Subject: small field robot for row crops

Hello,

We weed, plant and water vegetables for growers. We need a driverless, battery-powered robot on four wheels that works between the crop rows, carries supplies and tows a small trailer. We expect to put 60 a year into service, assembled and repaired by our own mechanics.

To pass between the rows it may be at most 430 mm wide, 450 mm high and 850 mm long with all fittings, with at least 75 mm of ground clearance. At the end of a row it has to turn round inside a 1 m circle. Two people lift it into a van, so 60 kg is the limit.

It should travel at 0.9 m/s or more, carry 15 kg on its roof, and run 7.5 hours on a charge at an average draw of 250 W. At the back it pulls up to 400 N, with up to 100 N down on the hitch. Our trailers have either a tongue 30 mm wide and 15 mm thick or a 12 mm rod end with a 16 mm wide ball, both for a 12 mm pin. An implement must be able to take the trailer's place and draw 200 W. Robots do drive into posts, so the front must take 470 N.

It works outdoors in dust, rain and mud. It needs satellite positioning to the centimetre, a radio link and a camera that looks ahead. Anyone walking behind must be able to stop it, and it must stay stopped until someone resets it. If it dies in a row, one person has to push it out. A punctured wheel must come off without opening the drive.

Aim for a mid-priced machine: cost matters, but not more than quick repair. Processes and suppliers are your choice.

Regards,
Head of field operations

# The design

**What the row and the headland ask for**

I design for 50 kg empty and 65 kg with the roof load, which is 638 N on the ground. The worst cases are a laden turn on the spot, one wheel carrying all 638 N on a ridge, one wheel taking a whole side's drive torque, 400 N at the hitch, and 470 N at one end of the bumper.

**Turning inside 1 m**

| Option | Result at the brief's limits |
|---|---|
| Steered front wheels | The turning centre lies on the rear axle line, 532 mm behind the bumper, so the circle exceeds 1 m |
| Four steered wheels | At 45° a 261 x 61 tyre sweeps 228 mm; two side by side need 455 mm, over the 430 limit |
| Fixed wheels, sides at different speeds | Bumper corner at 414 mm radius: an 829 mm circle, no steering joints |

Fixed wheels win. They scrub the ground, and the drive must pay for that.

**One motor a side**

With four wheel motors, each needs a side's full 60 N m peak for the moment when its partner hangs in the air. I use one motor a side and chain it to both wheels, so either wheel can use all of it. There is no suspension.

Motor, brake and encoder are 130 mm long before any gearbox, and the side plates are 164 mm apart. Two such drives cannot lie end to end across the robot. The motors therefore stand upright on worm reducers in the middle. Eight cells in one row, about 404 mm, fit neither ahead of nor behind them, so the battery splits into two blocks of four.

**Torque from motor to soil**

- Needed: 638 N x 0.7 grip x 0.1625 m = 73 N m of scrub. Over the 322 mm track that is 225 N a side, and 225 x 0.1305 / 2 = 14.7 N m at each gearbox.
- Available: 1.27 N m x 20 x 0.75 = 19 N m rated, 30 N m at peak. From rest the worm is less efficient and gives about 20.
- Chains: 12 teeth drive 24, so the wheels turn at 3000 / 20 / 2 = 75 rpm, or 1.0 m/s.
- Peak pull if one chain does all the work: 30 / 0.0184 m = 1,630 N. The reducer is rated for 1,800 N overhung.

The peak passes the reducer's 27 N m rating, so it is for short bursts only. The maker must confirm these, and the pull 32 mm off the gearbox's face, or the drivers' limit must drop. A roller under each chain's lower run takes up 1 % of wear by a jack screw from below.

**Axles that live in mud**

Each 20 mm axle turns in two 6004 bearings, 58 mm apart. The wheel plane lies 85 mm outside the outer bearing, and the farther chain 38 mm. The 19.4 mm relief sees (638 x 85 + 1,630 x 38) / 717 mm³ = 162 MPa of bending, plus 30 MPa from the 9 kN end screw: 192 MPa, against about 305 MPa yield for normalised C45. The bending reverses every turn, so fatigue at relief and keyway is still to be calculated. A laden turn on two diagonal wheels, with side force, bends it about as much as the ridge: 319 N x 85 mm + 223 N x 130.5 mm = 56 N m, against 54. The outer bearing sees up to 4.3 kN, close to its static rating of about 5 kN. A double-lip seal runs on a hardened sleeve, so wear lands on a replaceable piece, and a V-ring on the hub keeps mud off the chain cover's hole.

**Frame, hitch and bumper**

Two 3 mm side plates and 25 x 25 x 2 tubes form the frame. The 12 mm hitch pin sits in a 17 mm gap, which admits the 16 mm ball. A 400 N pull bends the S235 hitch plate by 400 x 38.5 / 896 mm³ = 17 MPa. The clevis unbolts and leaves four M8 threads round a 25 mm pilot hole for implements.

The bumper overhangs its arms by 120 mm: 470 N x 120 / 400 mm³ = 141 MPa. S355 leaves a factor of 2.5 for harder knocks.

**Materials and processes at 60 a year**

No piece gets a mould or die.

| Pieces | Material | Process and what it asks |
|---|---|---|
| Side plates, pads, chain cases, covers, clevis | S235 | Laser, some bent; flat outlines, weldable |
| Frame tubes | S235 | Sawn, square ends |
| Bumper | S355 | Sawn bar, milled bevels |
| Axles, sprockets, pinions, sleeves | C45 | Turned, ground at fits; reliefs at the axle's shoulders |
| Hubs, bearing housings | 6061-T6 | Turned; critical fits in one chucking |
| Roof rails and their eyes | 6061-T6 | Sawn from one bar; eyes rounded, drilled and welded on |
| Rim halves | 5052-H32 | Spun on one mandrel, generous radii |
| Hood, rear panel, trays, decks | 5052-H32 | Laser, bent or rolled |
| Nose, front panel, slats, fan cowl | PA12 | Powder printed; slots absorb print error |
| Busbars | Copper | Laser, tinned |

Motors, reducers, brakes, chains, bearings, tyres, cells and modules are bought.

**Current, stopping and cables**

Eight 3.2 V, 100 Ah cells hold 2.56 kWh. Two drivers at 30 A, a tool at 10 A and 3 A of services make 73 A at peak, behind an 80 A fuse and 16 mm² leads. The rear stop button has two contacts. Its safety relay drops the contactor and also opens each driver's torque-off input and brake supply. A separate button resets it.

Computer, radio and receiver sit in a sealed box on rubber mounts. Every lead enters it by a plug. Cables pass between the motors through a grommet on the rear deck.

**Building and repairing it**

Weld and coat the frame, then fit axles, belly pan, reducers, trays and motors. The endless chains slide on together with their sprockets. Cells, decks and rear panel follow. The hood drops in 3 mm ahead of its place and slides back onto its gasket; the wheels go on last. Four M8 nuts free a wheel, and the nuts that join its rim halves stay hidden in the hub until then. Plugged windows between the tyres let a mechanic inspect and oil the chains.

**Check against the brief**

| Target | Verdict |
|---|---|
| 430 x 850 x 450 mm | Met: 383 x 753 x 424 |
| Clearance 75 mm | Met: 85, under the chain cases |
| 1 m turning circle | Met: 829 mm |
| 60 kg | 50 kg by design; a sum of the pieces gives about 54. Laden that is 677 N, and a turn asks 15.6 N m, still under 19. To be weighed |
| 0.9 m/s | Met: 1.0 at rated motor speed |
| 15 kg on the roof | Not shown: the encoders stand 4 mm under the roof, so its sag under 150 N at mid-length must be worked out. A load that isn't lashed can slide off, so each rail has an eye at both ends. All 150 N on one eye bend its rail by 150 x 47 / 150 mm³ = 47 MPa, of about 105 MPa yield beside welds |
| 7.5 h at 250 W | Met: 1.88 of 2.56 kWh |
| Pull 400 N | Drive gives 76 N m / 0.1305 m = 582 N. At 0.7 grip the tyres hold 447 N laden but 343 N empty: missed when empty with no tongue load; the ballast below would give (490 + 88) x 0.7 = 405 N, just 1 % over on a guessed grip, so a pull test on wet soil must settle its weight |
| 100 N on the hitch, both couplings | Met: 100 N x 28 / 117 mm³ = 24 MPa in the lower eye. A 15 mm tongue can tilt only about 4° in the gap, so rough ground calls for the rod end; I must ask the buyer if tongues cross it too, which would need a wider gap |
| Implement, 200 W | Met: 10 A, 256 W |
| Bumper 470 N | Met: 141 MPa |
| Dust, rain, mud | Not yet: the hood's edge needs a seal, then a test |
| Positioning, link, camera | Fitted; accuracy to be tested |
| Stop and reset | Provided; to be tested on a stand |
| One person pushes it | Missed from rest, as the worm locks: needs the clutches below, then a test |
| Wheel off alone | Met: four M8 nuts, chain case shut |
| Mid price | Not costed |

The weak spots are my own doing and stay open:

- One knob frees both brakes, but at about 50 % efficiency from rest the worm is self-locking. Backward its efficiency is 2 - 1 / 0.5 = 0, so the wheels lock: a clutch on each reducer's inner end must part the output shaft from the worm wheel, and one sprung handle at the rear must open both, only while the person pushing holds it.
- The hood's lower edge is unsealed; four weep holes in the belly pan only drain what gets in, so the edge needs a seal before release.
- Tyres pass the hood with 4.5 mm to spare, where mud can pack; if it does in trials, the track must widen.
- The antennas end below the roof line, so a tall load shades them, and the rear eyes hide a little of the sky up to 28°. To the buyer: how tall are the supplies, and may an antenna mast pass 450 mm?
- At full pull and tongue load, 400 x 0.107 + 100 x 0.206 = 63 N m tips the empty robot backward against 490 N x about 0.145 m = 71 N m of weight. Steep climbs with a trailer need ballast. So does every tow, as 71 / 63 leaves only 1.1 on the level: 9 kg on the bumper's arms adds 88 N x 0.49 m = 43 N m, but must come off for lifting. The steepest safe climb, and the laden axles and laden turn with it, are still to be worked out. The model that follows has no clutches, edge seal or ballast yet, and all three hold up its release.

design.py (build123d, millimetres) builds the pieces and their assembly, and ends with product, the parts list, where each made piece names the folder of its shop programs. Its other words: bodies: what moves as one, the first standing still; joins: how the copies of a body hold; joints: a tree, each at 0 in the pose drawn; holds_by: the pair that keeps a setting, or hand, or load; couples: gears, screws, belts and cables; rolls: how it runs on the floor; cables: drawn only; order: each copy with the way it comes from, and how far; show: about six seconds of the product at work; along: threaded on before the wire is fixed; carries: the load of its use; yearly: how many are made in a year; spec: the ratings, loads, sizes and flows of such a product; drives: what moves each axis; tools: tool points with their payload; unit: two parts of one bought reducer or screw. Part 1 of 4:

FILE: design.py
"""Four-wheel skid-steer field robot. x runs across it to its left, y to the rear; the origin is on the floor amid the wheels."""
import math

from build123d import *


# Running gear
WHEELBASE, TRACK = 325, 322
TYRE_D, TYRE_W = 261, 61
AXLE_Y, AXLE_Z, WHEEL_X = WHEELBASE / 2, TYRE_D / 2, TRACK / 2
CROWN_R, SIDEWALL_R, SHOULDER_R, CARCASS_W = 120, 101, 16, 59.6  # carcass: crown, widest line, rounding between them, width
CARCASS_T, TUBE_T = 5, 1.2
LUGS, LUG_TURN, LUG_ROOT, LUG_FLARE = 11, 3, 97, 3  # lugs a shoulder, angle of the first, where they start, growth a side from top to root
LUG_BACK = [(30.5, -7), (12.5, -3), (-1.5, 2.5)]  # a lug's top: across the tread, along it
LUG_NOSE = [(-6, 11), (-4, 19.5), (0, 22.5), (4, 20)]
LUG_FRONT = [(14, 11), (30.5, 7)]
RIM_D, BEAD_D, RIM_W, RIM_T, RIM_R, RIM_BORE = 150, 127, 48, 2, 5, 30.2  # 5 inch bead seat
WELL_R, WELL_TOP, LEDGE_Z, RIM_CURL = 54, (55.5, 10.5), 13.5, 2.5
VALVE_D, VALVE_HOLE, VALVE_TURN, VALVE_AT, VALVE_TILT, VALVE_IN, VALVE_L = 8, 10.5, 135, (55.5, 8), 35, 12, 10  # TR87 bent valve
BOLT_CIRCLE, BOLT_HOLE, BOLT_TURN = 74, 8.5, -4  # the first wheel bolt from the keyway
RIM_STUD, RIM_STUD_L, RIM_STUD_TURN, RIM_NUT_HOLE = 5, 12, 45, 13  # flush studs join the halves; their nuts lie in the hub, out of reach while the wheel is on
CAP_D, CAP_T = 30, 1.5
CAP_DEEP, CAP_BARB, CAP_GROOVE = 6, 0.4, (26, 3.5, 5.5)  # the hub's groove: diameter, and between which depths

# Hood
WIDTH, FRONT, REAR, ROOF_Z, HOOD_R, HOOD_T = 252, -298, 327, 398, 50, 2
LENGTH, MIDDLE = REAR - FRONT, (FRONT + REAR) / 2
NOTCH_L, NOTCH_Z, NOTCH_ANGLE = 194, 271.5, 39  # the opening over each chain cover
RAIL_W, RAIL_T, RAIL_X = 25, 6, 58
RAIL_EYE_H, RAIL_EYE_UP, RAIL_EYE_HOLE, RAIL_EYE_R = 20, 11, 10, 6  # lashing eyes, cut from the rails' bar
STUDS, STUD_PITCH, STUD_HOLE = 4, 175, 7
NOSE_L, NOSE_Z0 = 24, 166
NOSE_Z = (NOSE_Z0 + ROOF_Z) / 2
MOUTH_W, MOUTH_H, MOUTH_R = 220, 204, 38
SPIGOT_L, NOSE_WALL, NOSE_HOLLOW, NOSE_PLAY = 11, 2.5, 10, 0.3
PANEL_Y, PANEL_T, PANEL_LIP, PANEL_TAPER = FRONT + SPIGOT_L, 3, 1.2, 3
SLATS, SLAT_L, SLAT_W, SLAT_T, SLAT_Z, SLAT_PITCH, SLAT_SWEEP = 4, 184, 32, 8, 295, 32.5, (20, 4)
SLAT_SCREW_X, SLAT_PEG_X, PEG_D, PILOT_DEEP = 72, 84, 3, 12
SLAT_FLOAT = 1.5  # a slat's left peg locates it; its right peg and screw lie in slots, this much longer than wide
VENT_L, VENT_W, FILTER, FILTER_PEG, FILTER_PEG_D = 110, 8, (124, 90, 4), (50, 16), 4  # air outlets under the slats
CAMERA_W, CAMERA_H, CAMERA_OUT, CAMERA_Z = 96, 20, 9.5, 339
CAMERA_L, CAMERA_SCREW_X, BRACKET_X, BRACKET, PLUG_X = 20, 22.5, 56, (124, 24, 2), -36
LENS_X, LENS_D, BARREL_D, BARREL_L = 28, 11, 13.5, 7
HOOP_W, HOOP_T, HOOP_PLAY, FOOT_L = 20, 3, 0.1, 26
NOSE_SCREW_X, HOOP_SCREW_PITCH, FOOT_SCREW, TOP_SCREW_X = 117, 66, 17.5, 45
NOSE_SCREW_HOLE = 4.8  # ISO 273 coarse for M4, in hoop and panel, since the nose is printed
REAR_GAP, REAR_GASKET_W, REAR_GASKET_T, REAR_GASKET_Z = 2, 14, 3, 178  # between rear hoop and panel

# Frame
TUBE, FRAME_Z = 25, 145.5
TUBE_WALL, TUBE_R, TUBE_CAP_T = 2, 3, 2
SPACER_D, SPACER_WALL, SPACER_HOLE = 10, 1.5, 10.2  # keeps a screw from crushing its tube
SILL_Z, TUBE_Z, TUBE_X = FRAME_Z + TUBE, FRAME_Z + TUBE / 2, (WIDTH - TUBE) / 2
BUMPER_L, BUMPER_H, BUMPER_T, BUMPER_BEVEL, BUMPER_OUT = 377, 32, 12, 11, 71
ARM_T, ARM_H, ARM_X = 6, 10, 65.5
PLATE_X, PLATE_T = 82, 3  # inner face of a side plate
CASE_X, CASE_W, CASE_T = PLATE_X + PLATE_T, 35.7, 2  # chain case
CASE_END, CASE_SEAM, GUSSET_L = 208, 126, 32
ROOF_LINE = [(45, 244), (CASE_END - CASE_T / 2, 177), (CASE_END - CASE_T / 2, CASE_SEAM)]  # middle of the strip
FLOOR_LINE = [(66, 118), (153, 86), (181, 86), (CASE_END - CASE_T / 2, 112), ROOF_LINE[-1]]  # dips below the belly round the sprockets
ROLLER_PIVOT = (13, 154)  # the cover post on which a roller arm swings
POSTS, POST_D, POST_SPIGOT, POST_TAP = [(197, 168), (118, 200), (75, 125), ROLLER_PIVOT], 8, 6, 12
GASKET_W, GASKET_T, COVER_T, COVER_LAP, COVER_HOLE, COVER_PLAY = 6, 2, 1.5, 5, 34, 0.5
COVER_X = WIDTH / 2 - HOOD_T - COVER_PLAY - COVER_T
WINDOW_AT, WINDOW_D = (32, 198), 20  # between the tyres, its plug inside each chain's loop, new or worn: to see, feel and oil it
PAD_W, PAD_T, PAD_R, PAD_BORE = 64, 6, 8, 52
AXLE_TUBE_D, AXLE_TUBE_L = 57, 2 * (PLATE_X - PAD_T)  # from pad to pad, 1.5 clear of both bearing housings
PAN_Z, PAN_T, PAN_PLAY = 164.5, 2, 0.5
WEEP_D, WEEP_IN = 4, 10  # drain what creeps in under the hood
BEARER_W, BEARER_T = 20, 5
HITCH_W, HITCH_T, HITCH_SQUARE, HITCH_PILOT, HITCH_PIN = 84, 8, 60, 25, 12  # a tool or the clevis bolts on four M8 round a pilot hole
EYE_W, EYE_T, EYE_OUT, EYE_GAP, EYE_PLAY, EYE_Z = 28, 5, 28, 17, 0.5, 107  # a 30 wide tongue or a 12 mm rod end swings in them
CLEVIS_WINDOW, CLEVIS_WINDOW_UP = (36, 32), 17
HITCH_Z = TUBE_Z - HITCH_SQUARE / 2
REAR_T, REAR_BOLT_X = 2, 70

# Axles
AXLE_D, COLLAR_D, END_D, END_TAP, END_FREE, LEAD_IN = 20, 25, 18, 24, 10, 0.5  # the end screw stretches freely in a counterbore
BEARING_D, BEARING_W, BEARING_SPAN, RACE_D = 42, 12, 58, (27, 35)  # 6004
SEAL_D, SEAL_W, SEAL_LIP_D, SEAL_LIP_T, SEAL_NOSE = 38, 7, 32, 1.5, (44, 2)  # DIN 3760 28 x 38 x 7
TRACK_D, TRACK_LEAD, SLEEVE_PLAY = 28, (25.3, 2.4), 0.04  # the seal sleeve, and its cone to DIN 3760
CLIP_T, CLIP_GROOVE, CLIP_SLOT, END_PLAY = 1.75, 44.5, 1.85, 0.2  # DIN 472 42
HOUSING_X, HOUSING_D, FLANGE_D, FLANGE_T, HOUSING_CIRCLE, HOUSING_PLAY = 2.5, 50, 80, 6, 64, 0.3
OUTER_BEARING_X = PLATE_X - BEARING_W
INNER_BEARING_X = OUTER_BEARING_X - BEARING_SPAN
AXLE_X, SHOULDER_X, AXLE_END_X = INNER_BEARING_X - 0.5, 96.5, 148.5
SEAT_D, RELIEF_W, RELIEF_D = AXLE_D + 0.01, 2, 19.4  # ground to k6, with a relief at each shoulder
SLIP = 0.02  # off a shaft that a keyed bore slides on
KEY_W, KEY_L, KEY_X, KEY_DEEP, KEYWAY_UP = 6, 45, 100, 3.5, 2.8  # DIN 6885 A 6 x 6
HUB_D, HUB_FLANGE_D, HUB_FLANGE_T, HUB_PILOT_D, HUB_RECESS_D = 32, 92, 8, 30, 25
WASHER_D, WASHER_T, V_RING_D, V_RING_W, V_RING_BORE = 24, 6, 40, 6, 31
PINION_WASHER = (22, 3.5)

# Chain drive, 06B-1
PITCH, ROLLER_D, LINKS, TOOTH_W = 9.525, 6.35, 56, 5.3
INNER_W, LINK_W, LINK_H, LINK_T, PIN_D, PIN_L = 5.72, 8.53, 8.26, 1.05, 3.28, 13.5
PINION_TEETH, SPROCKET_TEETH, SPROCKET_L, SPROCKET_HUB_D, PINION_WAIST_D = 12, 24, 20, 36, 25
TOOTH_UP, TOOTH_TAPER = 2, (1, 4)  # tips above the pitch circle; their thinning a face, over this height
ROOT_R, KEYWAY_R = 0.8, 0.5  # against cracks in the quench
DRIVE_Z = 207
CENTRES = math.hypot(AXLE_Y, DRIVE_Z - AXLE_Z)
CHAIN_SLOPE = math.degrees(math.atan2(DRIVE_Z - AXLE_Z, AXLE_Y))
PINION_R, SPROCKET_R = (PITCH / 2 / math.sin(math.pi / n) for n in (PINION_TEETH, SPROCKET_TEETH))
CHAIN_SPREAD = math.degrees(math.asin((SPROCKET_R - PINION_R) / CENTRES))
CHAIN_RUN = CENTRES * math.cos(math.radians(CHAIN_SPREAD)) / PITCH  # in pitches
CHAIN_START = (90 + CHAIN_SPREAD - CHAIN_SLOPE) * PINION_TEETH / 360 % 1
SPROCKET_STEP = 360 / SPROCKET_TEETH
REAR_TURN = 45 + (45 + CHAIN_SPREAD - CHAIN_SLOPE + (CHAIN_RUN - CHAIN_START + 0.5) * SPROCKET_STEP) % SPROCKET_STEP - SPROCKET_STEP / 2  # a rear keyway, with the teeth in the chain
HUB_X = SHOULDER_X + SPROCKET_L
HUB_FACE, HUB_SEAT = WHEEL_X - RIM_T - HUB_X, AXLE_END_X + 0.5 - HUB_X
IDLER_D, IDLER_W, IDLER_CORE, IDLER_PIN, IDLER_PIN_L, IDLER_SPACERS, IDLER_SPACER_D = 19, 12, 14, 6, 36, (6, 14), 10  # track roller NATR 6
FORK_W, FORK_T, FORK_L, FORK_END, FORK_DROP, FORK_BORE = 36.4, 2, 40, 7.5, 13.5, 8.3  # the roller arm: pivot to roller, and from both down to its back
JACK_Y, JACK_L, JACK_PAD = 50, 40, (28, 20, 6)  # an M6 screw from under the case lifts each arm right below its roller, and takes up 1 % of wear

# Reducer, motor, brake and encoder
RATIO, WORM_Y, REDUCER_W, REDUCER_H, REDUCER_BACK = 20, 31, 56, 80, 58  # size 31 worm gearbox
REDUCER_PILOT, REDUCER_CIRCLE, REDUCER_HOLE, OUTPUT_D, OUTPUT_KEY, OUTPUT_KEYWAY_UP = 55, 65, 6.4, 14, 5, 2.3
MOTOR_X, MOTOR_UP, INPUT_FLANGE_T = PLATE_X - REDUCER_W / 2, 55, 7
MOTOR_W, MOTOR_D, MOTOR_L, MOTOR_FLANGE_T, MOTOR_PILOT, MOTOR_CIRCLE = 80, 78, 84, 8, 50, 90
MOTOR_SHAFT_D, MOTOR_SHAFT_L, ROTOR_D, STATOR_D, STACK = 11, 23, 44, 70, (14, 66)
BRAKE_D, BRAKE_L, BRAKE_CIRCLE, BRAKE_BORE, BRAKE_FLANGE, BRAKE_DISC, BRAKE_PLATE, BRAKE_HUB = 56, 32, 48, 8, 3, 5, 3, (14, 12)
LEVER_R, LEVER_T, LEVER_UP, LEVER_SWING, CAM_D, ANCHOR_Y = 46, 3, 25.5, 20, (24, 40), 28  # the brake's release lever, and the stops for its cable's sheath
MOUNT_T, ENCODER_D, ENCODER_L, ENCODER_BORE, ENCODER_EARS, ENCODER_HUB = 3, 30, 11, 6, 38, (12, 9)
MOTOR_Z = DRIVE_Z + MOTOR_UP
BRAKE_Z = MOTOR_Z + MOTOR_L
ENCODER_Z = BRAKE_Z + BRAKE_L + MOUNT_T

# Battery
CELLS, CELL_W, CELL_T, CELL_H, POLE_X, POLE_D, POLE_H = 4, 160, 50, 116, 48.5, 18, 3  # cells a block
SEPARATOR, END_PAD, END_PAD_SQUEEZED = (156, 112, 0.5), (150, 104, 2), 1.4
CELL_PITCH = CELL_T + SEPARATOR[2]
TRAY_Y, TRAY_W, TRAY_T, TRAY_LIP, TRAY_SCREWS = (-158, 192), 163, 2, 16, (55, 75)
TRAY_SIDE_TOP, TRAY_SIDE_EDGE = 280, (245, 181, 155)  # its lower edge falls with the side plate's: from, to, and over this length
TRAY_L = CELLS * CELL_PITCH - SEPARATOR[2] + 2 * END_PAD_SQUEEZED
TRAY_Z, DECK_Z, DECK_W, DECK_T, DECK_SCREW_X = PAN_Z + PAN_T, 303.5, 200, 3, 72
DECK_L, DECK_SCREW_Y = TRAY_L + 2 * (TRAY_T + TRAY_LIP), TRAY_L / 2 + TRAY_T + 9.5
FLOOR_PAD_T, TOP_PAD, TOP_PAD_X, SIDE_PAD = 4, (26, 180, 20), 25, (196, 96, 2)
GUARD = (124, 200, 0.5)  # insulates the poles from the deck
CELL_Z = TRAY_Z + TRAY_T + FLOOR_PAD_T
POLE_Z, DECK_TOP = CELL_Z + CELL_H + POLE_H, DECK_Z + DECK_T
CLIP_SCREW_X, CLIP_LEGS, CLIP_REACH = 94.5, 2.6, {5: 10.5, 8: 12}  # cable clips at the decks' edges; by size, from the screw to the cable
CABLE_CLIPS = [(0, -1, -40, 1, 5), (0, -1, 50, 1, 5), (1, -1, -107, -1, 5), (0, 1, 107, -1, 8), (1, 1, -107, -1, 8)]  # deck, side, y on the deck, on top or below, size
BUSBAR_W, BUSBAR_T = 20, 2
BMS, BMS_Z, BMS_SCREW, BMS_STANDOFF = (120, 60, 12), 268, (55, 25), 4

# Electronics
BOX_W, BOX_H, BOX_T, BOX_R, LID_T, BOX_Y, BOX_SCREW, BOX_FOOT, BUFFER, BOX_SEAL_T = 188, 50, 2.5, 8, 5, -6, 87, (74, 43), 15, 1
PORTS, COAX_PORTS, PORT_Z = {"camera": -50, "stop": -25, "can": 0, "supply": 25}, (48, 64), 30  # sockets in the box's rear wall
PORT_HOLE, PORT_FLANGE, PLUG_L, COAX_D, COAX_L, POWER_D = 16.2, 4, 36, 2.8, 9, 7.5
CARRIER_W, CARRIER_T, CARRIER_CORNER, STANDOFF_L = 168, 2, 10, 8
COMPUTER_STANDOFF, SPREADER, SPREADER_Y, GAP_PAD_T = 14, (70, 46, 10.5), -8, 2  # the computer's heat goes down into the box
BOX_Z = DECK_TOP + BUFFER + BOX_SEAL_T
PORT_HEIGHT = BOX_Z + PORT_Z
GUIDE_W, GUIDE_HOLE, GUIDE_OUT = 28, 20, 7.5  # the rear deck's tab, which leads the box's cables between the motors
BOARD_T, BOARD_INSET = 1.6, 4
# in the box: middle, length and width, and whether all four corners are screwed
BOARDS = {"computer": ((-24, -40), (100, 79), True), "control": ((-28, 36), (90, 60), True), "converter": ((56, -52), (50, 40), False),
          "receiver": ((56, -4), (50, 44), False), "modem": ((56, 40), (50, 30), False)}
# on the rear deck: middle, base length and width, and the offset of its two screws
GEAR = {"left driver": ((50, -66), (90, 70), (35, 30.5)), "right driver": ((-50, -66), (90, 70), (35, 30.5)), "contactor": ((68, 4), (60, 40), (25, 0)),
        "resistor": ((22, 0), (16, 50), (0, 20)), "tool relay": ((-7, 0), (30, 50), (0, 20)), "fuse": ((62, 44), (72, 24), (31, 0)), "fuse block": ((0, 60), (40, 60), (0, 25)),
        "charge fuse": ((56, 82), (50, 16), (20, 0)), "relay": ((-62, 26), (68, 104), (0, 47))}
BOARD_PLUGS = {"supply": (29, 21), "can": (10, 21), "stop": (-8, 21), "converter": (38, 2), "computer": (-8, -23), "modem": (22, -23)}  # on the control board
EAR_T = 3
STOP_AT, ISOLATOR_AT, RESET_AT, LAMP_AT, SOCKET_AT, FAN_Z = (-78, 350), (70, 345), (-45, 320), (-20, 322), (88, 215), 255  # on the rear panel
RELEASE_AT, RELEASE_DEEP, RELEASE_PULL = (-40, 356), 34, 16  # the knob that frees both brakes
ISOLATOR_HOLE, BUTTON_HOLE, LAMP_HOLE, SOCKET_HOLE = 22.3, 16.2, 12.2, 20.2
FAN_W, FAN_T, FAN_SCREWS, FAN_SLOTS, FAN_SLOT_W, FAN_SLOT_PITCH = 80, 15, 71.5, 9, 5, 8
COWL_W, COWL_H, COWL_OUT, COWL_T, COWL_SCREW, COWL_EAR = 88, 96, 28, 2, 51, (14, 3)  # over the fan's inlet, open below
MAT_W, MAT_T, MAT_CORNER, MAT_SQUEEZED, MAT_LEDGE = COWL_W - 2 * COWL_T, 4, 18, 2.8, 3  # the inlet's filter, between the fan's screws; it is pinched out from below
SHELF_W, SHELF_T, SHELF_OUT, SHELF_DOWN, SHELF_SCREW, SHELF_WINDOW = 36, 2, 55, 33, (12, -23), 13
SHELVES, ANTENNA_OUT, ANTENNA_HOLE, PATCH, STUB = [(-8, 383), (32, 340)], 34, 6.5, (40, 12), (10, 54)  # both antennas end just under the roof line

CLEAR = {3: 3.4, 3.5: 3.8, 4: 4.5, 5: 5.5, 6: 6.6, 8: 9}  # clearance holes
PILOT = {2.9: 2.3, 3.5: 2.6}  # for tapping screws in nylon
CLINCH = {4: (5.4, 7.9), 5: (6.4, 8.7)}  # shank and body of a clinch nut
STANDOFF = {3: 4.2, 4: 7.1}  # shank of a clinch standoff
INSERT_D, INSERT_L, LOCK_WASHER_T = 5, 8, 1.8
EDGE_BREAK = 0.3  # on the cut edges that a hand meets, where the piece is too long to be tumbled
SINK_D, SMALL_SINK_D = 13.44, 11.2  # ISO 10642 M6 and M5
UP, DOWN = (Align.CENTER, Align.CENTER, Align.MIN), (Align.CENTER, Align.CENTER, Align.MAX)


def both_ways(half):
    """A line that is given from the middle outward, with its mirror image before it."""
    return [(-a, b) for a, b in reversed(half)] + list(half)


def corners(a, b):
    return [(a, b), (-a, b), (-a, -b), (a, -b)]


def circle_of(diameter, count=4, first=45):
    return [(diameter / 2 * math.cos(math.radians(first + 360 * k / count)), diameter / 2 * math.sin(math.radians(first + 360 * k / count))) for k in range(count)]


def beside(line, distance):
    """The corners of a line that runs at this distance to the left of another."""
    points = [Vector(*p) for p in line]
    lefts = [(b - a).normalized().rotate(Axis.Z, 90) for a, b in zip(points, points[1:])]
    return [p + (m + n) * (distance / (1 + m.dot(n))) for p, m, n in zip(points, lefts[:1] + lefts, lefts + lefts[-1:])]


def strip(line, thickness, radius):
    """The section of a bent strip round its middle line; radius is inside the bends."""
    left, right = beside(line, thickness / 2), beside(line, -thickness / 2)
    with BuildSketch() as section:
        Polygon(*right, *reversed(left), align=None)
        for k in range(1, len(line) - 1):
            turns_left = (left[k] - left[k - 1]).cross(left[k + 1] - left[k]).Z > 0
            for corner, inside in ((left[k], turns_left), (right[k], not turns_left)):
                fillet(section.vertices().sort_by_distance(corner)[0], radius if inside else radius + thickness)
    return section.sketch


def tangents(rounds):
    """Start, end and heading of the straights round a ring of circles (x, y, radius): clockwise, or the other way round one of negative radius."""
    straights = []
    for (x, y, r), (next_x, next_y, next_r) in zip(rounds, rounds[1:] + rounds[:1]):
        heading = math.degrees(math.atan2(next_y - y, next_x - x) + math.asin((next_r - r) / math.hypot(next_x - x, next_y - y)))
        left = Vector(0, 1).rotate(Axis.Z, heading)
        straights.append((Vector(x, y) + left * r, Vector(next_x, next_y) + left * next_r, heading))
    return straights


def turned(profile):
    """A solid of revolution about z from the corners (radius, z) of its half section."""
    with BuildPart() as solid:
        with BuildSketch(Plane.XZ):
            with BuildLine():
                Polyline(*profile, close=True)
            make_face()
        revolve(axis=Axis.Z)
    return solid.part


def blind_thread(d, pitch, deep):
    """A tapped hole from z = 0 down, with its countersink, and its core drilled three pitches deeper."""
    core, floor = (d - pitch) / 2, -deep - 3 * pitch
    return turned([(0, 0), (d / 2 + 0.2, 0), (d / 2, -0.2), (d / 2, -deep), (core, -deep), (core, floor), (0, floor - core * math.tan(math.radians(20)))])


def hood_outline(inset, bottom):
    """The hood's cross-section, less inset, from this height up."""
    with BuildSketch() as outline:
        with Locations((0, bottom)):
            Rectangle(WIDTH - 2 * inset, ROOF_Z - inset - bottom, align=(Align.CENTER, Align.MIN))
        fillet(outline.vertices().group_by(Axis.Y)[-1], HOOD_R - inset)
    return outline.sketch


def notch_outline(lap, bottom):
    """The hood's side opening, grown by lap, from this height up."""
    top = NOTCH_L / 2 + lap * math.tan(math.radians(NOTCH_ANGLE / 2))
    foot = top + (NOTCH_Z + lap - bottom) / math.tan(math.radians(NOTCH_ANGLE))
    return [(MIDDLE - foot, bottom), (MIDDLE + foot, bottom), (MIDDLE + top, NOTCH_Z + lap), (MIDDLE - top, NOTCH_Z + lap)]


def screw_holes(size, four):
    """Where a board of this size is screwed down."""
    x, y = size[0] / 2 - BOARD_INSET, size[1] / 2 - BOARD_INSET
    return corners(x, y) if four else [(x, y), (-x, -y)]


HOOD_LINE = both_ways([((WIDTH - HOOD_T) / 2, ROOF_Z - HOOD_T / 2), ((WIDTH - HOOD_T) / 2, SILL_Z)])
STUD_PLACES = [(x, MIDDLE + (k - (STUDS - 1) / 2) * STUD_PITCH) for x in (RAIL_X, -RAIL_X) for k in range(STUDS)]
NOSE_SCREWS = [(x, NOSE_Z + k * HOOP_SCREW_PITCH) for x in (NOSE_SCREW_X, -NOSE_SCREW_X) for k in (-1, 0, 1)]
HOOP_INSET = HOOD_T + HOOP_PLAY + HOOP_W / 2
HOOP_X = WIDTH / 2 - HOOP_INSET
REAR_SCREWS = [(math.copysign(HOOP_X, x), z) for x, z in NOSE_SCREWS] + both_ways([(TOP_SCREW_X, ROOF_Z - HOOP_INSET)])
FOOT_LINE = [(HOOP_T / 2, SILL_Z + HOOP_W), (HOOP_T / 2, SILL_Z + HOOP_T / 2), (FOOT_L, SILL_Z + HOOP_T / 2)]
HOOP_Y = PANEL_Y + PANEL_T
SLAT_HEIGHTS = [SLAT_Z - k * SLAT_PITCH for k in range(SLATS)]
FILTER_Z = SLAT_HEIGHTS[1] - (SLAT_T + VENT_W) / 2
TRAY_LINE = both_ways([((TRAY_L + TRAY_T) / 2, TRAY_T / 2), ((TRAY_L + TRAY_T) / 2, DECK_Z - TRAY_Z - TRAY_T / 2), (DECK_L / 2, DECK_Z - TRAY_Z - TRAY_T / 2)])
SHELF_LINE = [(SHELF_T / 2, -SHELF_DOWN), (SHELF_T / 2, -SHELF_T / 2), (SHELF_OUT, -SHELF_T / 2)]
SHELF_SCREWS = [(x + u, z + v) for x, z in SHELVES for u, v in both_ways([SHELF_SCREW])]
FEEDS = [(x, z + SHELF_SCREW[1]) for x, z in SHELVES]
GUIDE_Y = -DECK_L / 2 - GUIDE_OUT
GUIDE_LINE = [(GUIDE_Y, PORT_HEIGHT - DECK_Z + GUIDE_W / 2), (GUIDE_Y, DECK_T / 2), (-DECK_L / 2, DECK_T / 2)]
BOARD_Z = {name: BOX_Z + BOX_T + (COMPUTER_STANDOFF if name == "computer" else STANDOFF_L) for name in BOARDS}
BOARD_SCREWS = [(x + u, y + v, BOARD_Z[name]) for name, ((x, y), size, four) in BOARDS.items() for u, v in screw_holes(size, four)]  # the computer's four come first
GEAR_SCREWS = [(x + s * u, y + s * v) for (x, y), _, (u, v) in GEAR.values() for s in (1, -1)]


# ---- Hood

def make_hood():
    with BuildPart() as hood:
        with BuildSketch(Plane.XZ.offset(-FRONT)):
            add(strip(HOOD_LINE, HOOD_T, HOOD_R - HOOD_T))
        extrude(amount=-LENGTH)
        with BuildSketch(Plane.YZ):
            Polygon(*notch_outline(0, SILL_Z), align=None)
        extrude(amount=WIDTH, both=True, mode=Mode.SUBTRACT)
        with BuildSketch(Plane.XY.offset(ROOF_Z)):
            with Locations(*STUD_PLACES):
                Circle(STUD_HOLE / 2)  # under the rails
        extrude(amount=-HOOD_T, mode=Mode.SUBTRACT)
    return hood.part


def arch(width, bottom, holes, diameter):
    """A band along the middle of a hoop, from this height up."""
    with BuildSketch() as band:
        add(hood_outline(HOOP_INSET - width / 2, bottom))
        add(hood_outline(HOOP_INSET + width / 2, bottom), mode=Mode.SUBTRACT)
        with Locations(*holes):
            Circle(diameter / 2, mode=Mode.SUBTRACT)
    return band.sketch


HOOP_HOLES = {"front": (NOSE_SCREWS, NOSE_SCREW_HOLE), "rear": (REAR_SCREWS, STANDOFF[4])}


def hoop(end):
    with BuildPart() as rib:
        with BuildSketch(Plane.XZ):
            add(arch(HOOP_W, FOOT_LINE[0][1], *HOOP_HOLES[end]))
        extrude(amount=-HOOP_T)
        with BuildSketch(Plane.YZ.offset(HOOP_X), Plane.YZ.offset(-HOOP_X)):
            add(strip(FOOT_LINE, HOOP_T, HOOP_T + 1))
        extrude(amount=HOOP_W / 2, both=True)
        with Locations((TUBE_X, FOOT_SCREW, SILL_Z), (-TUBE_X, FOOT_SCREW, SILL_Z)):
            Cylinder(CLINCH[5][0] / 2, HOOP_T, align=UP, mode=Mode.SUBTRACT)
    return rib.part


def make_front_hoop():
    return hoop("front")


def make_rear_hoop():
    return hoop("rear")


def make_rear_gasket():
    with BuildPart() as gasket:
        extrude(arch(REAR_GASKET_W, REAR_GASKET_Z, *HOOP_HOLES["rear"]), amount=REAR_GASKET_T)
    return gasket.part


def make_roof_rail():
    with BuildPart() as rail:
        Box(RAIL_W, LENGTH, RAIL_T, align=UP)
    return rail.part


def make_rail_eye():
    """Stands across the rail's end. z points forward, y up."""
    with BuildPart() as eye:
        with BuildSketch() as outline:
            Rectangle(RAIL_W, RAIL_EYE_H, align=(Align.CENTER, Align.MIN))
            fillet(outline.vertices().group_by(Axis.Y)[-1], RAIL_EYE_R)
            with Locations((0, RAIL_EYE_UP)):
                Circle(RAIL_EYE_HOLE / 2, mode=Mode.SUBTRACT)
        extrude(amount=RAIL_T)
        chamfer(roots(eye, RAIL_EYE_HOLE, 0, RAIL_T), 1)  # spares the cord
    return eye.part


def mouth(inset):
    """The nose's opening, less inset."""
    with BuildSketch() as opening:
        with Locations((0, NOSE_Z)):
            RectangleRounded(MOUTH_W - 2 * inset, MOUTH_H - 2 * inset, MOUTH_R - inset)
    return opening.sketch


def spigot(inset):
    """The nose's spigot in the hood, less inset."""
    inset += HOOD_T + NOSE_PLAY
    bottom = SILL_Z + inset - HOOD_T
    with BuildSketch() as outline:
        with Locations((0, bottom)):
            RectangleRounded(WIDTH - 2 * inset, ROOF_Z - inset - bottom, HOOD_R - inset, align=(Align.CENTER, Align.MIN))
    return outline.sketch


def make_nose():
    """Built with z pointing forward from the hood's edge, and y up."""
    with BuildPart() as nose:
        with BuildSketch():
            with Locations((0, NOSE_Z)):
                RectangleRounded(WIDTH, ROOF_Z - NOSE_Z0, HOOD_R)
        with BuildSketch(Plane.XY.offset(NOSE_L)):
            add(mouth(-1))  # a land of 1 at the front edge
        loft()
        extrude(spigot(0), amount=-SPIGOT_L)
        extrude(mouth(0), amount=2 * NOSE_L, both=True, mode=Mode.SUBTRACT)
        with BuildPart(mode=Mode.SUBTRACT):  # hollow from behind
            with BuildSketch():
                add(spigot(NOSE_WALL))
            with BuildSketch(Plane.XY.offset(NOSE_HOLLOW)):
                add(mouth(-2 * NOSE_WALL))
            loft()
            extrude(spigot(NOSE_WALL), amount=-SPIGOT_L)
            extrude(mouth(-NOSE_WALL), amount=NOSE_L, both=True, mode=Mode.SUBTRACT)
            with Locations(*NOSE_SCREWS):
                Box(4 * INSERT_D, 2.4 * INSERT_D, 2 * NOSE_L, mode=Mode.SUBTRACT)  # bosses
        with Locations(*[(x, z, -SPIGOT_L) for x, z in NOSE_SCREWS]):
            Cylinder(INSERT_D / 2, INSERT_L + 2, align=UP, mode=Mode.SUBTRACT)
    return nose.part


def make_front_panel():
    """A tray that lines the nose. z points forward from its face, y up."""
    deep, boss = NOSE_L + SPIGOT_L, CAMERA_L - CAMERA_OUT
    with BuildPart() as panel:
        extrude(hood_outline(HOOD_T + NOSE_PLAY, SILL_Z + NOSE_PLAY), amount=-PANEL_T)
        extrude(mouth(NOSE_PLAY), amount=deep)
        with BuildSketch():
            add(mouth(NOSE_PLAY + PANEL_LIP + PANEL_TAPER))
        with BuildSketch(Plane.XY.offset(deep)):
            add(mouth(NOSE_PLAY + PANEL_LIP))
        loft(mode=Mode.SUBTRACT)
        with BuildSketch():
            with Locations((0, CAMERA_Z)):
                RectangleRounded(CAMERA_W + 0.6, CAMERA_H + 0.6, 3.3)
            with Locations(*[(0, z - (SLAT_T + VENT_W) / 2) for z in SLAT_HEIGHTS[:-1]]):
                SlotOverall(VENT_L, VENT_W)
            for x, diameter in ((SLAT_SCREW_X, CLEAR[3.5]), (SLAT_PEG_X, CLEAR[PEG_D])):
                with Locations(*[(x, z) for z in SLAT_HEIGHTS]):
                    Circle(diameter / 2)
                with Locations(*[(-x, z) for z in SLAT_HEIGHTS]):
                    SlotCenterToCenter(SLAT_FLOAT, diameter)  # behind the slats
            with Locations(*NOSE_SCREWS):
                Circle(NOSE_SCREW_HOLE / 2)
        extrude(amount=-PANEL_T, mode=Mode.SUBTRACT)
        with Locations(*[(x, FILTER_Z + z, -PANEL_T) for x, z in corners(*FILTER_PEG)]):  # the filter is pushed on these
            Cylinder(FILTER_PEG_D / 2, FILTER[2], align=DOWN)
        with Locations(*[(x, CAMERA_Z, -boss) for x in (BRACKET_X, -BRACKET_X)]):  # for the camera bracket
            Cylinder(4, boss - PANEL_T, align=UP)
            Cylinder(PILOT[2.9] / 2, boss - 1.5, align=UP, mode=Mode.SUBTRACT)
    return panel.part


def make_slat():
    """z points forward from the panel, y up."""
    with BuildPart() as slat:
        with BuildSketch(Plane.XZ):
            with BuildLine():
                corner, crest = (SLAT_L / 2, SLAT_W - SLAT_SWEEP[1]), (SLAT_L / 2 - SLAT_SWEEP[0], SLAT_W)
                Polyline((0, SLAT_W), crest)
                TangentArc(crest, corner, tangent=(1, 0))
                Polyline(corner, (SLAT_L / 2, 0), (0, 0))
                mirror(about=Plane.YZ)
            make_face()
        extrude(amount=SLAT_T / 2, both=True)
        fillet([e for e in slat.edges() if e.center().Z > SLAT_W - SLAT_SWEEP[1] + 0.1 and abs(e.center().Y) > 1], SLAT_T / 3)
        with Locations((SLAT_PEG_X, 0), (-SLAT_PEG_X, 0)):
            Cylinder(PEG_D / 2, PANEL_T, align=DOWN)
        chamfer(slat.edges().group_by(Axis.Z)[0], LEAD_IN)
        with Locations((SLAT_SCREW_X, 0), (-SLAT_SCREW_X, 0)):
            Cylinder(PILOT[3.5] / 2, PILOT_DEEP, align=UP, mode=Mode.SUBTRACT)
    return slat.part


def make_air_filter():
    with BuildPart() as mat:
        with BuildSketch():
            RectangleRounded(*FILTER[:2], 5)
            with Locations(*corners(*FILTER_PEG)):
                Circle((FILTER_PEG_D - 1) / 2, mode=Mode.SUBTRACT)
        extrude(amount=FILTER[2])
    return mat.part


def make_camera():
    """z points forward from its back."""
    with BuildPart() as camera:
        with BuildSketch():
            RectangleRounded(CAMERA_W, CAMERA_H, 3)
        extrude(amount=CAMERA_L)
        fillet(camera.edges().group_by(Axis.Z)[-1], 1.5)
        with Locations((LENS_X, 0, CAMERA_L), (-LENS_X, 0, CAMERA_L)):
            Cylinder(BARREL_D / 2, BARREL_L, align=UP)
        with Locations((LENS_X, 0, CAMERA_L + BARREL_L), (-LENS_X, 0, CAMERA_L + BARREL_L)):
            Cylinder(LENS_D / 2, 2, align=DOWN, mode=Mode.SUBTRACT)
        with Locations((CAMERA_SCREW_X, 0), (-CAMERA_SCREW_X, 0)):
            Cylinder(1.5, 6, align=UP, mode=Mode.SUBTRACT)
        with Locations((PLUG_X, 0)):
            Box(10, 8, 10, align=DOWN)  # angled USB plug
    return camera.part


def make_camera_lens():
    with BuildPart() as lens:
        with BuildSketch(Plane.XZ):
            with BuildLine():
                Polyline((0, 2.8), (0, 0), (LENS_D / 2, 0), (LENS_D / 2, 2))
                TangentArc((0, 2.8), (LENS_D / 2, 2), tangent=(1, 0))
            make_face()
        revolve(axis=Axis.Z)
    return lens.part


def make_camera_bracket():
    with BuildPart() as bracket:
        with BuildSketch():
            RectangleRounded(*BRACKET[:2], 4)
            with Locations(*[(s * x, 0) for x in (CAMERA_SCREW_X, BRACKET_X) for s in (1, -1)]):
                Circle(CLEAR[3] / 2, mode=Mode.SUBTRACT)
            with Locations((PLUG_X, 0)):
                RectangleRounded(13, 11, 1.5, mode=Mode.SUBTRACT)
        extrude(amount=BRACKET[2])
    return bracket.part


def make_rear_panel():
    """z points forward from its outer face, y up."""
    with BuildPart() as panel:
        with BuildSketch():
            add(hood_outline(0, FRAME_Z))
            with Locations((0, HITCH_Z)):
                Rectangle(HITCH_W + 10, HITCH_W + 2, mode=Mode.SUBTRACT)
            holes = [(REAR_SCREWS + SHELF_SCREWS, CLEAR[4]),
                     ([(x, FAN_Z + z) for x, z in corners(FAN_SCREWS / 2, FAN_SCREWS / 2) + both_ways([(COWL_SCREW, 0)])], CLEAR[4]),
                     (both_ways([(REAR_BOLT_X, TUBE_Z)]), CLEAR[5]), ([ISOLATOR_AT], ISOLATOR_HOLE), ([STOP_AT, RESET_AT, RELEASE_AT], BUTTON_HOLE),
                     (both_ways([SOCKET_AT]), SOCKET_HOLE), ([LAMP_AT], LAMP_HOLE), (FEEDS, ANTENNA_HOLE)]
            for places, diameter in holes:
                with Locations(*places):
                    Circle(diameter / 2, mode=Mode.SUBTRACT)
            for k in range(FAN_SLOTS):
                up = (k - (FAN_SLOTS - 1) / 2) * FAN_SLOT_PITCH
                with Locations((0, FAN_Z + up)):
                    SlotOverall(round(2 * math.sqrt((FAN_W / 2 - 2) ** 2 - up ** 2)), FAN_SLOT_W, mode=Mode.SUBTRACT)
        extrude(amount=REAR_T)
    return panel.part


def make_fan_cowl():
    """z points out from the rear panel, y up."""
    with BuildPart() as cowl:
        with BuildSketch():
            SlotCenterToCenter(2 * COWL_SCREW, COWL_EAR[0])
            with Locations(*both_ways([(COWL_SCREW, 0)])):
                Circle(CLEAR[4] / 2, mode=Mode.SUBTRACT)
        extrude(amount=COWL_EAR[1])
        for wall, mode in ((0, Mode.ADD), (COWL_T, Mode.SUBTRACT)):
            with BuildSketch(Plane.YZ) as side:
                with Locations((-COWL_H / 2, 0)):
                    Rectangle(COWL_H - wall, COWL_OUT - wall, align=(Align.MIN, Align.MIN))
                fillet(side.vertices().sort_by_distance((COWL_H, COWL_OUT))[0], COWL_OUT - 2 * COWL_T - wall)
            extrude(amount=COWL_W / 2 - wall, both=True, mode=mode)
        with Locations(*[(x, -COWL_T / 2, MAT_SQUEEZED) for x in ((MAT_W - MAT_LEDGE) / 2, (MAT_LEDGE - MAT_W) / 2)]):
            Box(MAT_LEDGE, COWL_H - COWL_T, COWL_T, align=UP)  # ledges that press the filter on the panel
    return cowl.part


def make_fan_filter():
    with BuildPart() as mat:
        with BuildSketch() as outline:
            Rectangle(MAT_W, MAT_W)
            chamfer(outline.vertices(), MAT_CORNER)
        extrude(amount=MAT_T)
    return mat.part


def make_antenna_bracket():
    with BuildPart() as bracket:
        with BuildSketch(Plane.YZ):
            add(strip(SHELF_LINE, SHELF_T, SHELF_T))
        extrude(amount=SHELF_W / 2, both=True)
        with Locations((0, ANTENNA_OUT)):
            Hole(ANTENNA_HOLE / 2)
        with BuildSketch(Plane.XZ):
            with Locations(*both_ways([SHELF_SCREW])):
                Circle(CLEAR[4] / 2)
            with Locations((0, SHELF_SCREW[1])):
                Circle(SHELF_WINDOW / 2)  # round the feed-through
        extrude(amount=-SHELF_T, mode=Mode.SUBTRACT)
    return bracket.part


# ---- Frame

def square_tube(length):
    """Along z from 0."""
    with BuildPart() as tube:
        with BuildSketch():
            RectangleRounded(TUBE, TUBE, TUBE_R)
            RectangleRounded(TUBE - 2 * TUBE_WALL, TUBE - 2 * TUBE_WALL, TUBE_R - TUBE_WALL, mode=Mode.SUBTRACT)
        extrude(amount=length)
    return tube.part


CROSS_L = WIDTH - 2 * TUBE
OUTRIGGER_L = {"front": -FRONT - TUBE_CAP_T - CASE_END, "rear": REAR - TUBE_CAP_T - CASE_END}
OUTRIGGER_HOLE = {"front": HOOP_Y + FOOT_SCREW - FRONT - TUBE_CAP_T, "rear": REAR_GAP + FOOT_SCREW - TUBE_CAP_T}  # from the capped end


def make_front_tube():
    return square_tube(CROSS_L)


def make_rear_tube():
    with BuildPart() as tube:
        add(square_tube(CROSS_L))
        with Locations(*[(0, 0, CROSS_L / 2 + x) for x in (REAR_BOLT_X, -REAR_BOLT_X)]):
            Cylinder(SPACER_HOLE / 2, TUBE, rotation=(0, 90, 0), mode=Mode.SUBTRACT)
        with Locations(*[(TUBE / 2, 0, (CROSS_L + x) / 2) for x in (HITCH_SQUARE, -HITCH_SQUARE)]):
            Cylinder(CLEAR[8] / 2, TUBE / 2, rotation=(0, 90, 0), mode=Mode.SUBTRACT)  # room for the tips of a tool's bolts
    return tube.part


def outrigger(end):
    with BuildPart() as tube:
        add(square_tube(OUTRIGGER_L[end]))
        with Locations((0, 0, OUTRIGGER_HOLE[end])):
            Cylinder(SPACER_HOLE / 2, TUBE, rotation=(0, 90, 0), mode=Mode.SUBTRACT)  # the hood's screw
    return tube.part


def make_front_outrigger():
    return outrigger("front")


def make_rear_outrigger():
    return outrigger("rear")


def make_tube_spacer():
    with BuildPart() as spacer:
        Cylinder(SPACER_D / 2, TUBE, align=UP)
        Hole(SPACER_D / 2 - SPACER_WALL)
    return spacer.part


def make_tube_cap():
    with BuildPart() as cap:
        with BuildSketch():
            RectangleRounded(TUBE, TUBE, TUBE_R)
        extrude(amount=TUBE_CAP_T)
    return cap.part


BUMPER_SECTION = [(0, -BUMPER_H / 2), (BUMPER_T - BUMPER_BEVEL, -BUMPER_H / 2), (BUMPER_T, BUMPER_BEVEL - BUMPER_H / 2),
                  (BUMPER_T, BUMPER_H / 2 - BUMPER_BEVEL), (BUMPER_T - BUMPER_BEVEL, BUMPER_H / 2), (0, BUMPER_H / 2)]


def make_bumper():
    with BuildPart() as bumper:
        with BuildSketch(Plane.YZ):
            Polygon(*BUMPER_SECTION, align=None)
        extrude(amount=BUMPER_L / 2, both=True)
    return bumper.part


def make_bumper_arm():
    with BuildPart() as arm:
        Box(ARM_T, BUMPER_OUT - BUMPER_T, ARM_H)
    return arm.part


def case_outline(inset):
    """The chain case from the side: x to the rear, y up."""
    roof, floor = beside(both_ways(ROOF_LINE), CASE_T / 2 - inset), beside(both_ways(FLOOR_LINE), inset - CASE_T / 2)
    with BuildSketch() as outline:
        Polygon(*floor[1:-1], *reversed(roof[1:-1]), align=None)
        fillet(outline.vertices(), 2 * CASE_T)
    return outline.sketch


REDUCER_SCREWS = [(y, DRIVE_Z + z) for y, z in circle_of(REDUCER_CIRCLE)]


def make_side_plate():
    with BuildPart() as plate:
        with BuildSketch():
            add(case_outline(0))
            with Locations((MIDDLE, FRAME_Z)):
                Rectangle(LENGTH - 2 * TUBE, PAN_Z - FRAME_Z, align=(Align.CENTER, Align.MIN))  # tongues to the cross tubes
            Polygon(*both_ways([(CASE_END + GUSSET_L, PAN_Z)]), *reversed(both_ways([ROOF_LINE[1]])), align=None)  # gussets over them
            holes = [(both_ways([(AXLE_Y, AXLE_Z)]), HOUSING_D + HOUSING_PLAY), ([(0, DRIVE_Z)], REDUCER_PILOT + HOUSING_PLAY),
                     (both_ways([(AXLE_Y + y, AXLE_Z + z) for y, z in circle_of(HOUSING_CIRCLE)]), CLEAR[6]),
                     (REDUCER_SCREWS, REDUCER_HOLE), (both_ways(POSTS), POST_SPIGOT + 0.2)]
            for places, diameter in holes:
                with Locations(*places):
                    Circle(diameter / 2, mode=Mode.SUBTRACT)
        extrude(amount=PLATE_T)
    return plate.part


def make_axle_pad():
    with BuildPart() as pad:
        with BuildSketch():
            RectangleRounded(PAD_W, PAD_W, PAD_R)
            Circle(PAD_BORE / 2, mode=Mode.SUBTRACT)
            with Locations(*circle_of(HOUSING_CIRCLE)):
                Circle(6 / 2, mode=Mode.SUBTRACT)  # M6
        extrude(amount=PAD_T)
    return pad.part


def make_axle_tube():
    with BuildPart() as tube:
        with BuildSketch():
            Circle(AXLE_TUBE_D / 2)
            Circle(AXLE_TUBE_D / 2 - TUBE_WALL, mode=Mode.SUBTRACT)
        extrude(amount=AXLE_TUBE_L)
    return tube.part


def make_case_roof():
    with BuildPart() as roof:
        extrude(strip(both_ways(ROOF_LINE), CASE_T, CASE_T), amount=CASE_W, dir=(0, 0, 1))
    return roof.part


def make_case_floor():
    with BuildPart() as floor:
        extrude(strip(both_ways(FLOOR_LINE), CASE_T, CASE_T), amount=CASE_W, dir=(0, 0, 1))
        with Locations(*[(y, FLOOR_LINE[0][1], CASE_W / 2) for y in (JACK_Y, -JACK_Y)]):
            Cylinder(CLEAR[6] / 2, CASE_T, rotation=(90, 0, 0), mode=Mode.SUBTRACT)
    return floor.part


def make_jack_pad():
    """x runs out from the side plate."""
    with BuildPart() as block:
        Box(*JACK_PAD, align=(Align.MIN, Align.CENTER, Align.MIN))
        with Locations((CASE_W / 2, 0)):
            Hole(6 / 2)  # M6
    return block.part


POST_L = COVER_X - CASE_X

POST_PROFILE = [(POST_SPIGOT / 2 - LEAD_IN, -2), (POST_SPIGOT / 2, LEAD_IN - 2), (POST_SPIGOT / 2, 0), (POST_D / 2, 0), (POST_D / 2, POST_L - 0.3), (POST_D / 2 - 0.3, POST_L)]


def make_cover_post():
    with BuildPart() as post:
        add(turned([(0, -2), *POST_PROFILE, (0, POST_L)]))
        with Locations((0, 0, POST_L)):
            add(blind_thread(4, 0.7, POST_TAP), mode=Mode.SUBTRACT)
    return post.part


def make_chain_cover():
    with BuildPart() as cover:
        with BuildSketch():
            add(case_outline(0))
            Polygon(*notch_outline(COVER_LAP, SILL_Z + 1), align=None)
            with Locations(*both_ways([(CASE_END, SILL_Z + 1)])):
                Rectangle(2 * COVER_PLAY, TUBE + 2, align=(Align.CENTER, Align.MAX), mode=Mode.SUBTRACT)  # clear of the outriggers
            with Locations(*both_ways([(AXLE_Y, AXLE_Z)])):
                Circle(COVER_HOLE / 2, mode=Mode.SUBTRACT)
            with Locations(*both_ways(POSTS)):
                Circle(CLEAR[4] / 2, mode=Mode.SUBTRACT)
            with Locations(*both_ways([WINDOW_AT])):
                Circle(WINDOW_D / 2, mode=Mode.SUBTRACT)
        extrude(amount=COVER_T)
    return cover.part


def make_cover_gasket():
    with BuildPart() as gasket:
        with BuildSketch():
            add(case_outline(0))
            add(case_outline(GASKET_W), mode=Mode.SUBTRACT)
        extrude(amount=GASKET_T)
    return gasket.part


def make_floor_bearer():
    with BuildPart() as bearer:
        Box(2 * PLATE_X, BEARER_W, BEARER_T)
        with Locations(*both_ways([(TRAY_SCREWS[0], 0)])):
            Hole(5 / 2)  # M5
    return bearer.part


def make_belly_pan():
    with BuildPart() as pan:
        with BuildSketch():
            with Locations((0, MIDDLE)):
                RectangleRounded(CROSS_L - 2 * PAN_PLAY, LENGTH - 2 * (TUBE + PAN_PLAY), 4)
            with Locations(*both_ways([(PLATE_X - PAN_PLAY + TUBE, 0)])):
                Rectangle(2 * TUBE, 2 * (CASE_END + PAN_PLAY), mode=Mode.SUBTRACT)
            with Locations(*both_ways([(PLATE_X + PLATE_T / 2, 0)])):
                Rectangle(PLATE_T + 2 * PAN_PLAY, 2 * (CASE_END + GUSSET_L + PAN_PLAY), mode=Mode.SUBTRACT)
            with Locations(*[(x, middle + y) for middle in TRAY_Y for x, y in corners(*TRAY_SCREWS)]):
                Circle(CLEAR[6] / 2, mode=Mode.SUBTRACT)
            with Locations(*[(x, MIDDLE + y) for x, y in corners(CROSS_L / 2 - WEEP_IN, LENGTH / 2 - TUBE - WEEP_IN)]):
                Circle(WEEP_D / 2, mode=Mode.SUBTRACT)
        extrude(amount=PAN_T)
    return pan.part


def make_hitch_plate():
    with BuildPart() as plate:
        with BuildSketch():
            RectangleRounded(HITCH_W, HITCH_W, 6)
            Circle(HITCH_PILOT / 2, mode=Mode.SUBTRACT)
            with Locations(*corners(HITCH_SQUARE / 2, HITCH_SQUARE / 2)):
                Circle(8 / 2, mode=Mode.SUBTRACT)  # M8
        extrude(amount=HITCH_T)
    return plate.part


def make_clevis_plate():
    with BuildPart() as plate:
        with BuildSketch():
            RectangleRounded(HITCH_W, HITCH_W, 6)
            with Locations((0, CLEVIS_WINDOW_UP)):
                RectangleRounded(*CLEVIS_WINDOW, 6, mode=Mode.SUBTRACT)
            with Locations(*corners(HITCH_SQUARE / 2, HITCH_SQUARE / 2)):
                Circle(CLEAR[8] / 2, mode=Mode.SUBTRACT)
        extrude(amount=EYE_T)
    return plate.part


def make_hitch_eye():
    with BuildPart() as eye:
        with BuildSketch():
            Circle(EYE_W / 2)
            Rectangle(EYE_W, EYE_OUT, align=(Align.CENTER, Align.MAX))
            Circle((HITCH_PIN + EYE_PLAY) / 2, mode=Mode.SUBTRACT)
        extrude(amount=EYE_T)
    return eye.part


# ---- Wheels

def carcass(inset, seat, bead):
    """The tyre's section, less inset, standing on the radius seat with this half width."""
    widest = (SIDEWALL_R, CARCASS_W / 2 - inset)
    crown_angle = 2 * math.degrees(math.atan((CROWN_R - SIDEWALL_R - SHOULDER_R) / (CARCASS_W / 2 - SHOULDER_R)))
    with BuildSketch() as section:
        with BuildLine():
            Polyline((seat, 0), (seat, bead), (RIM_D / 2 - 2, bead))
            TangentArc(widest, (RIM_D / 2 - 2, bead), tangent=(-1, 0))
            shoulder = JernArc(widest, (1, 0), SHOULDER_R - inset, crown_angle - 90)
            TangentArc((CROWN_R - inset, 0), shoulder @ 1, tangent=(0, 1))
            mirror(about=Plane.XZ)
        make_face()
    return section.sketch


def tread_lug():
    """Stands along x and runs out to the shoulder at +z."""
    with BuildPart() as lug:
        for radius, grow in ((LUG_ROOT, LUG_FLARE), (TYRE_D / 2 + 1, 0)):
            back = [(along - grow, across) for across, along in LUG_BACK]
            nose = [(along + k * grow, across - grow * (1 - k) / 2) for (across, along), k in zip(LUG_NOSE, (0, 0.7, 1, 1))]
            front = [(along + grow, across) for across, along in LUG_FRONT]
            with BuildSketch(Plane.YZ.offset(radius)):
                with BuildLine():
                    ThreePointArc(*back)
                    ThreePointArc(back[-1], *nose[:2])
                    ThreePointArc(*nose[1:])
                    ThreePointArc(nose[-1], *front)
                    Line(front[-1], back[0])
                make_face()
        loft(ruled=True)
        Cylinder(TYRE_D / 2, 2 * TYRE_W, mode=Mode.INTERSECT)
    return lug.part


BEAD_Z = RIM_W / 2 - RIM_T


def make_tyre():
    lug = tread_lug()
    with BuildPart() as tyre:
        with BuildSketch(Plane.XZ) as section:
            add(carcass(0, BEAD_D / 2, BEAD_Z))
            fillet(section.vertices().group_by(Axis.X)[0].filter_by(lambda v: abs(v.Y) > 1), RIM_R - RIM_T / 2)
        revolve(axis=Axis.Z)
        with PolarLocations(0, LUGS):
            add([lug, mirror(lug, Plane.XY, mode=Mode.PRIVATE).rotate(Axis.Z, 180 / LUGS)])
        with BuildSketch(Plane.XZ):
            add(carcass(CARCASS_T, WELL_R, BEAD_Z - CARCASS_T))
        revolve(axis=Axis.Z, mode=Mode.SUBTRACT)
    return tyre.part


VALVE_LINE = Location((VALVE_AT[0], 0, VALVE_AT[1]), (0, VALVE_TILT - 90, 0))  # z runs along the stem, from the rim's wall into its dish


def make_inner_tube():
    seat, bead = BEAD_D / 2 - 0.1, BEAD_Z - CARCASS_T - 0.1
    with BuildPart() as tube:
        with BuildSketch(Plane.XZ):
            add(carcass(CARCASS_T + 0.1, seat, bead))
            add(carcass(CARCASS_T + 0.1 + TUBE_T, seat + TUBE_T, bead - TUBE_T), mode=Mode.SUBTRACT)
        revolve(axis=Axis.Z)
        with Locations(VALVE_LINE):
            Cylinder(VALVE_D / 2, VALVE_IN, align=UP)
            Cylinder(VALVE_D / 2, (seat + TUBE_T - VALVE_AT[0]) / math.cos(math.radians(VALVE_TILT)), align=DOWN)
        with Locations((VALVE_LINE * Pos(0, 0, VALVE_IN)).position):
            Sphere(VALVE_D / 2 + 0.3)
            Cylinder(7.7 / 2, VALVE_L, align=UP)  # 8V1
    return tube.part


RIM_FACE = [(RIM_BORE / 2, RIM_T), (WELL_R, RIM_T), WELL_TOP, (BEAD_D / 2 - RIM_T, LEDGE_Z), (BEAD_D / 2 - RIM_T, RIM_W / 2),
            (RIM_D / 2 - RIM_CURL - 1.4, RIM_W / 2), (RIM_D / 2 - 1.4, RIM_W / 2 + RIM_CURL)]  # the hollow side, which the mandrel forms


RIM_STUDS = circle_of(BOLT_CIRCLE, first=RIM_STUD_TURN)


def rim_half(stud_hole):
    with BuildPart() as rim:
        with BuildSketch(Plane.XZ):
            add(strip([tuple(p)[:2] for p in beside(RIM_FACE, -RIM_T / 2)], RIM_T, RIM_R - RIM_T / 2))
        revolve(axis=Axis.Z)
        with Locations(*circle_of(BOLT_CIRCLE, first=0)):
            Cylinder(BOLT_HOLE / 2, 4 * RIM_T, mode=Mode.SUBTRACT)
        with Locations(*RIM_STUDS):
            Cylinder(stud_hole / 2, 4 * RIM_T, mode=Mode.SUBTRACT)
    return rim.part


def make_inner_rim():
    return rim_half(CLEAR[RIM_STUD])


def make_outer_rim():
    with BuildPart() as rim:
        add(rim_half(RIM_STUD))
        with Locations(Rot(0, 0, VALVE_TURN) * VALVE_LINE):
            Cylinder(VALVE_HOLE / 2, 2 * VALVE_D, mode=Mode.SUBTRACT)  # for the valve
    return rim.part


def make_hub_cap():
    with BuildPart() as cap:
        skirt, barb = HUB_RECESS_D / 2, -CAP_GROOVE[1] - 0.1
        add(turned([(0, 0), (skirt - 1.2, 0), (skirt - 1.2, -CAP_DEEP), (skirt - 0.5, -CAP_DEEP), (skirt + CAP_BARB, barb - CAP_BARB), (skirt, barb), (skirt, 0),
                    (CAP_D / 2, 0), (CAP_D / 2, CAP_T), (0, CAP_T)]))
        fillet(cap.edges().group_by(Axis.Z)[-1], CAP_T / 2)
        with PolarLocations(skirt, 8):
            Box(4, 2, CAP_DEEP, align=DOWN, mode=Mode.SUBTRACT)  # slits between its legs
    return cap.part


def bore_profile(diameter, length):
    """A bore with a lead-in at each end, from z = length down to 0."""
    r = diameter / 2
    return [(r + LEAD_IN, length), (r, length - LEAD_IN), (r, LEAD_IN), (r + LEAD_IN, 0)]


def keyway(bore, width, up, length, radius=0):
    with BuildPart() as way:
        Box(bore / 2 + up, width, length, align=(Align.MIN, Align.CENTER, Align.MIN))
        if radius:
            fillet(way.edges().filter_by(Axis.Z), radius)
    return way.part


HUB_L, HUB_BACK = HUB_FACE + 2 * RIM_T, HUB_FACE - HUB_FLANGE_T
HUB_PROFILE = [(HUB_D / 2 - 1, 0), (HUB_D / 2, 1), (HUB_D / 2, HUB_BACK - 3), (HUB_D / 2 + 3, HUB_BACK), (HUB_FLANGE_D / 2 - 1, HUB_BACK), (HUB_FLANGE_D / 2, HUB_BACK + 1),
               (HUB_FLANGE_D / 2, HUB_FACE - 1), (HUB_FLANGE_D / 2 - 1, HUB_FACE), (HUB_PILOT_D / 2, HUB_FACE), (HUB_PILOT_D / 2, HUB_L - LEAD_IN), (HUB_PILOT_D / 2 - LEAD_IN, HUB_L)]
HUB_BORE = [(HUB_RECESS_D / 2 + LEAD_IN, HUB_L), (HUB_RECESS_D / 2, HUB_L - LEAD_IN), (HUB_RECESS_D / 2, HUB_SEAT), *bore_profile(END_D, HUB_SEAT)]
WHEEL_BOLTS, NUT_POCKETS = circle_of(BOLT_CIRCLE, first=BOLT_TURN), circle_of(BOLT_CIRCLE, first=BOLT_TURN + RIM_STUD_TURN)


def make_hub():
    with BuildPart() as hub:
        add(turned(HUB_PROFILE + HUB_BORE))
        add(ring(END_D, CAP_GROOVE[0], HUB_L - CAP_GROOVE[2], HUB_L - CAP_GROOVE[1]), mode=Mode.SUBTRACT)
        add(keyway(END_D, KEY_W, KEYWAY_UP, HUB_SEAT), mode=Mode.SUBTRACT)
        with BuildSketch(Plane.XY.offset(HUB_BACK)):
            with Locations(*WHEEL_BOLTS):
                Circle(8 / 2)  # M8: the bolts are tightened from behind, and stand as studs
            with Locations(*NUT_POCKETS):
                Circle(RIM_NUT_HOLE / 2)
        extrude(amount=HUB_FLANGE_T, mode=Mode.SUBTRACT)
    return hub.part


def make_axle_washer():
    with BuildPart() as washer:
        Cylinder(WASHER_D / 2, WASHER_T, align=UP)
        Hole(CLEAR[6] / 2)
    return washer.part


def make_v_ring():
    r = V_RING_BORE / 2
    return turned([(r, V_RING_W), (r, 2), (V_RING_D / 2 - 0.7, 0), (V_RING_D / 2, 0.3), (r + 2, 2.6), (V_RING_D / 2, 2.8), (V_RING_D / 2 - 1, V_RING_W)])


# ---- Axles

# The end screw clamps washer, hub, sprocket, seal sleeve and the outer bearing's inner ring against the collar: 65 MPa there at 9 kN.
AXLE_L, KEY_AT = AXLE_END_X - AXLE_X, KEY_X + KEY_L / 2 - AXLE_X
COLLAR, SEAT_END, STEP_AT = (INNER_BEARING_X + BEARING_W - AXLE_X, OUTER_BEARING_X - AXLE_X), PLATE_X - AXLE_X - 0.5, SHOULDER_X - AXLE_X - 1
RELIEFS = [(COLLAR[0] - RELIEF_W, COLLAR[0]), (COLLAR[1], COLLAR[1] + RELIEF_W)]
SLEEVE_L = SHOULDER_X - PLATE_X


def axle_profile(seat):
    """Radius and z, with this diameter at the bearings."""
    neck, end = AXLE_D - SLEEVE_PLAY, END_D - SLIP
    return [(d / 2, z) for d, z in [(AXLE_D - 2 * LEAD_IN, 0), (seat, LEAD_IN + (seat - AXLE_D) / 2), (seat, COLLAR[0]), (COLLAR_D, COLLAR[0]), (COLLAR_D, COLLAR[1]), (seat, COLLAR[1]), (seat, SEAT_END),
                                    (neck, SEAT_END + LEAD_IN), (neck, STEP_AT - 2), (end, STEP_AT), (end, AXLE_L - LEAD_IN), (end - 2 * LEAD_IN, AXLE_L)]]


def sleeve_profile(track):
    """Its outside from the bearing's end on, with this diameter under the seal."""
    cone, length = TRACK_LEAD
    return [(cone / 2, 0), (track / 2, length * (track - cone) / (TRACK_D - cone)), (track / 2, SLEEVE_L - LEAD_IN), (track / 2 - LEAD_IN, SLEEVE_L)]
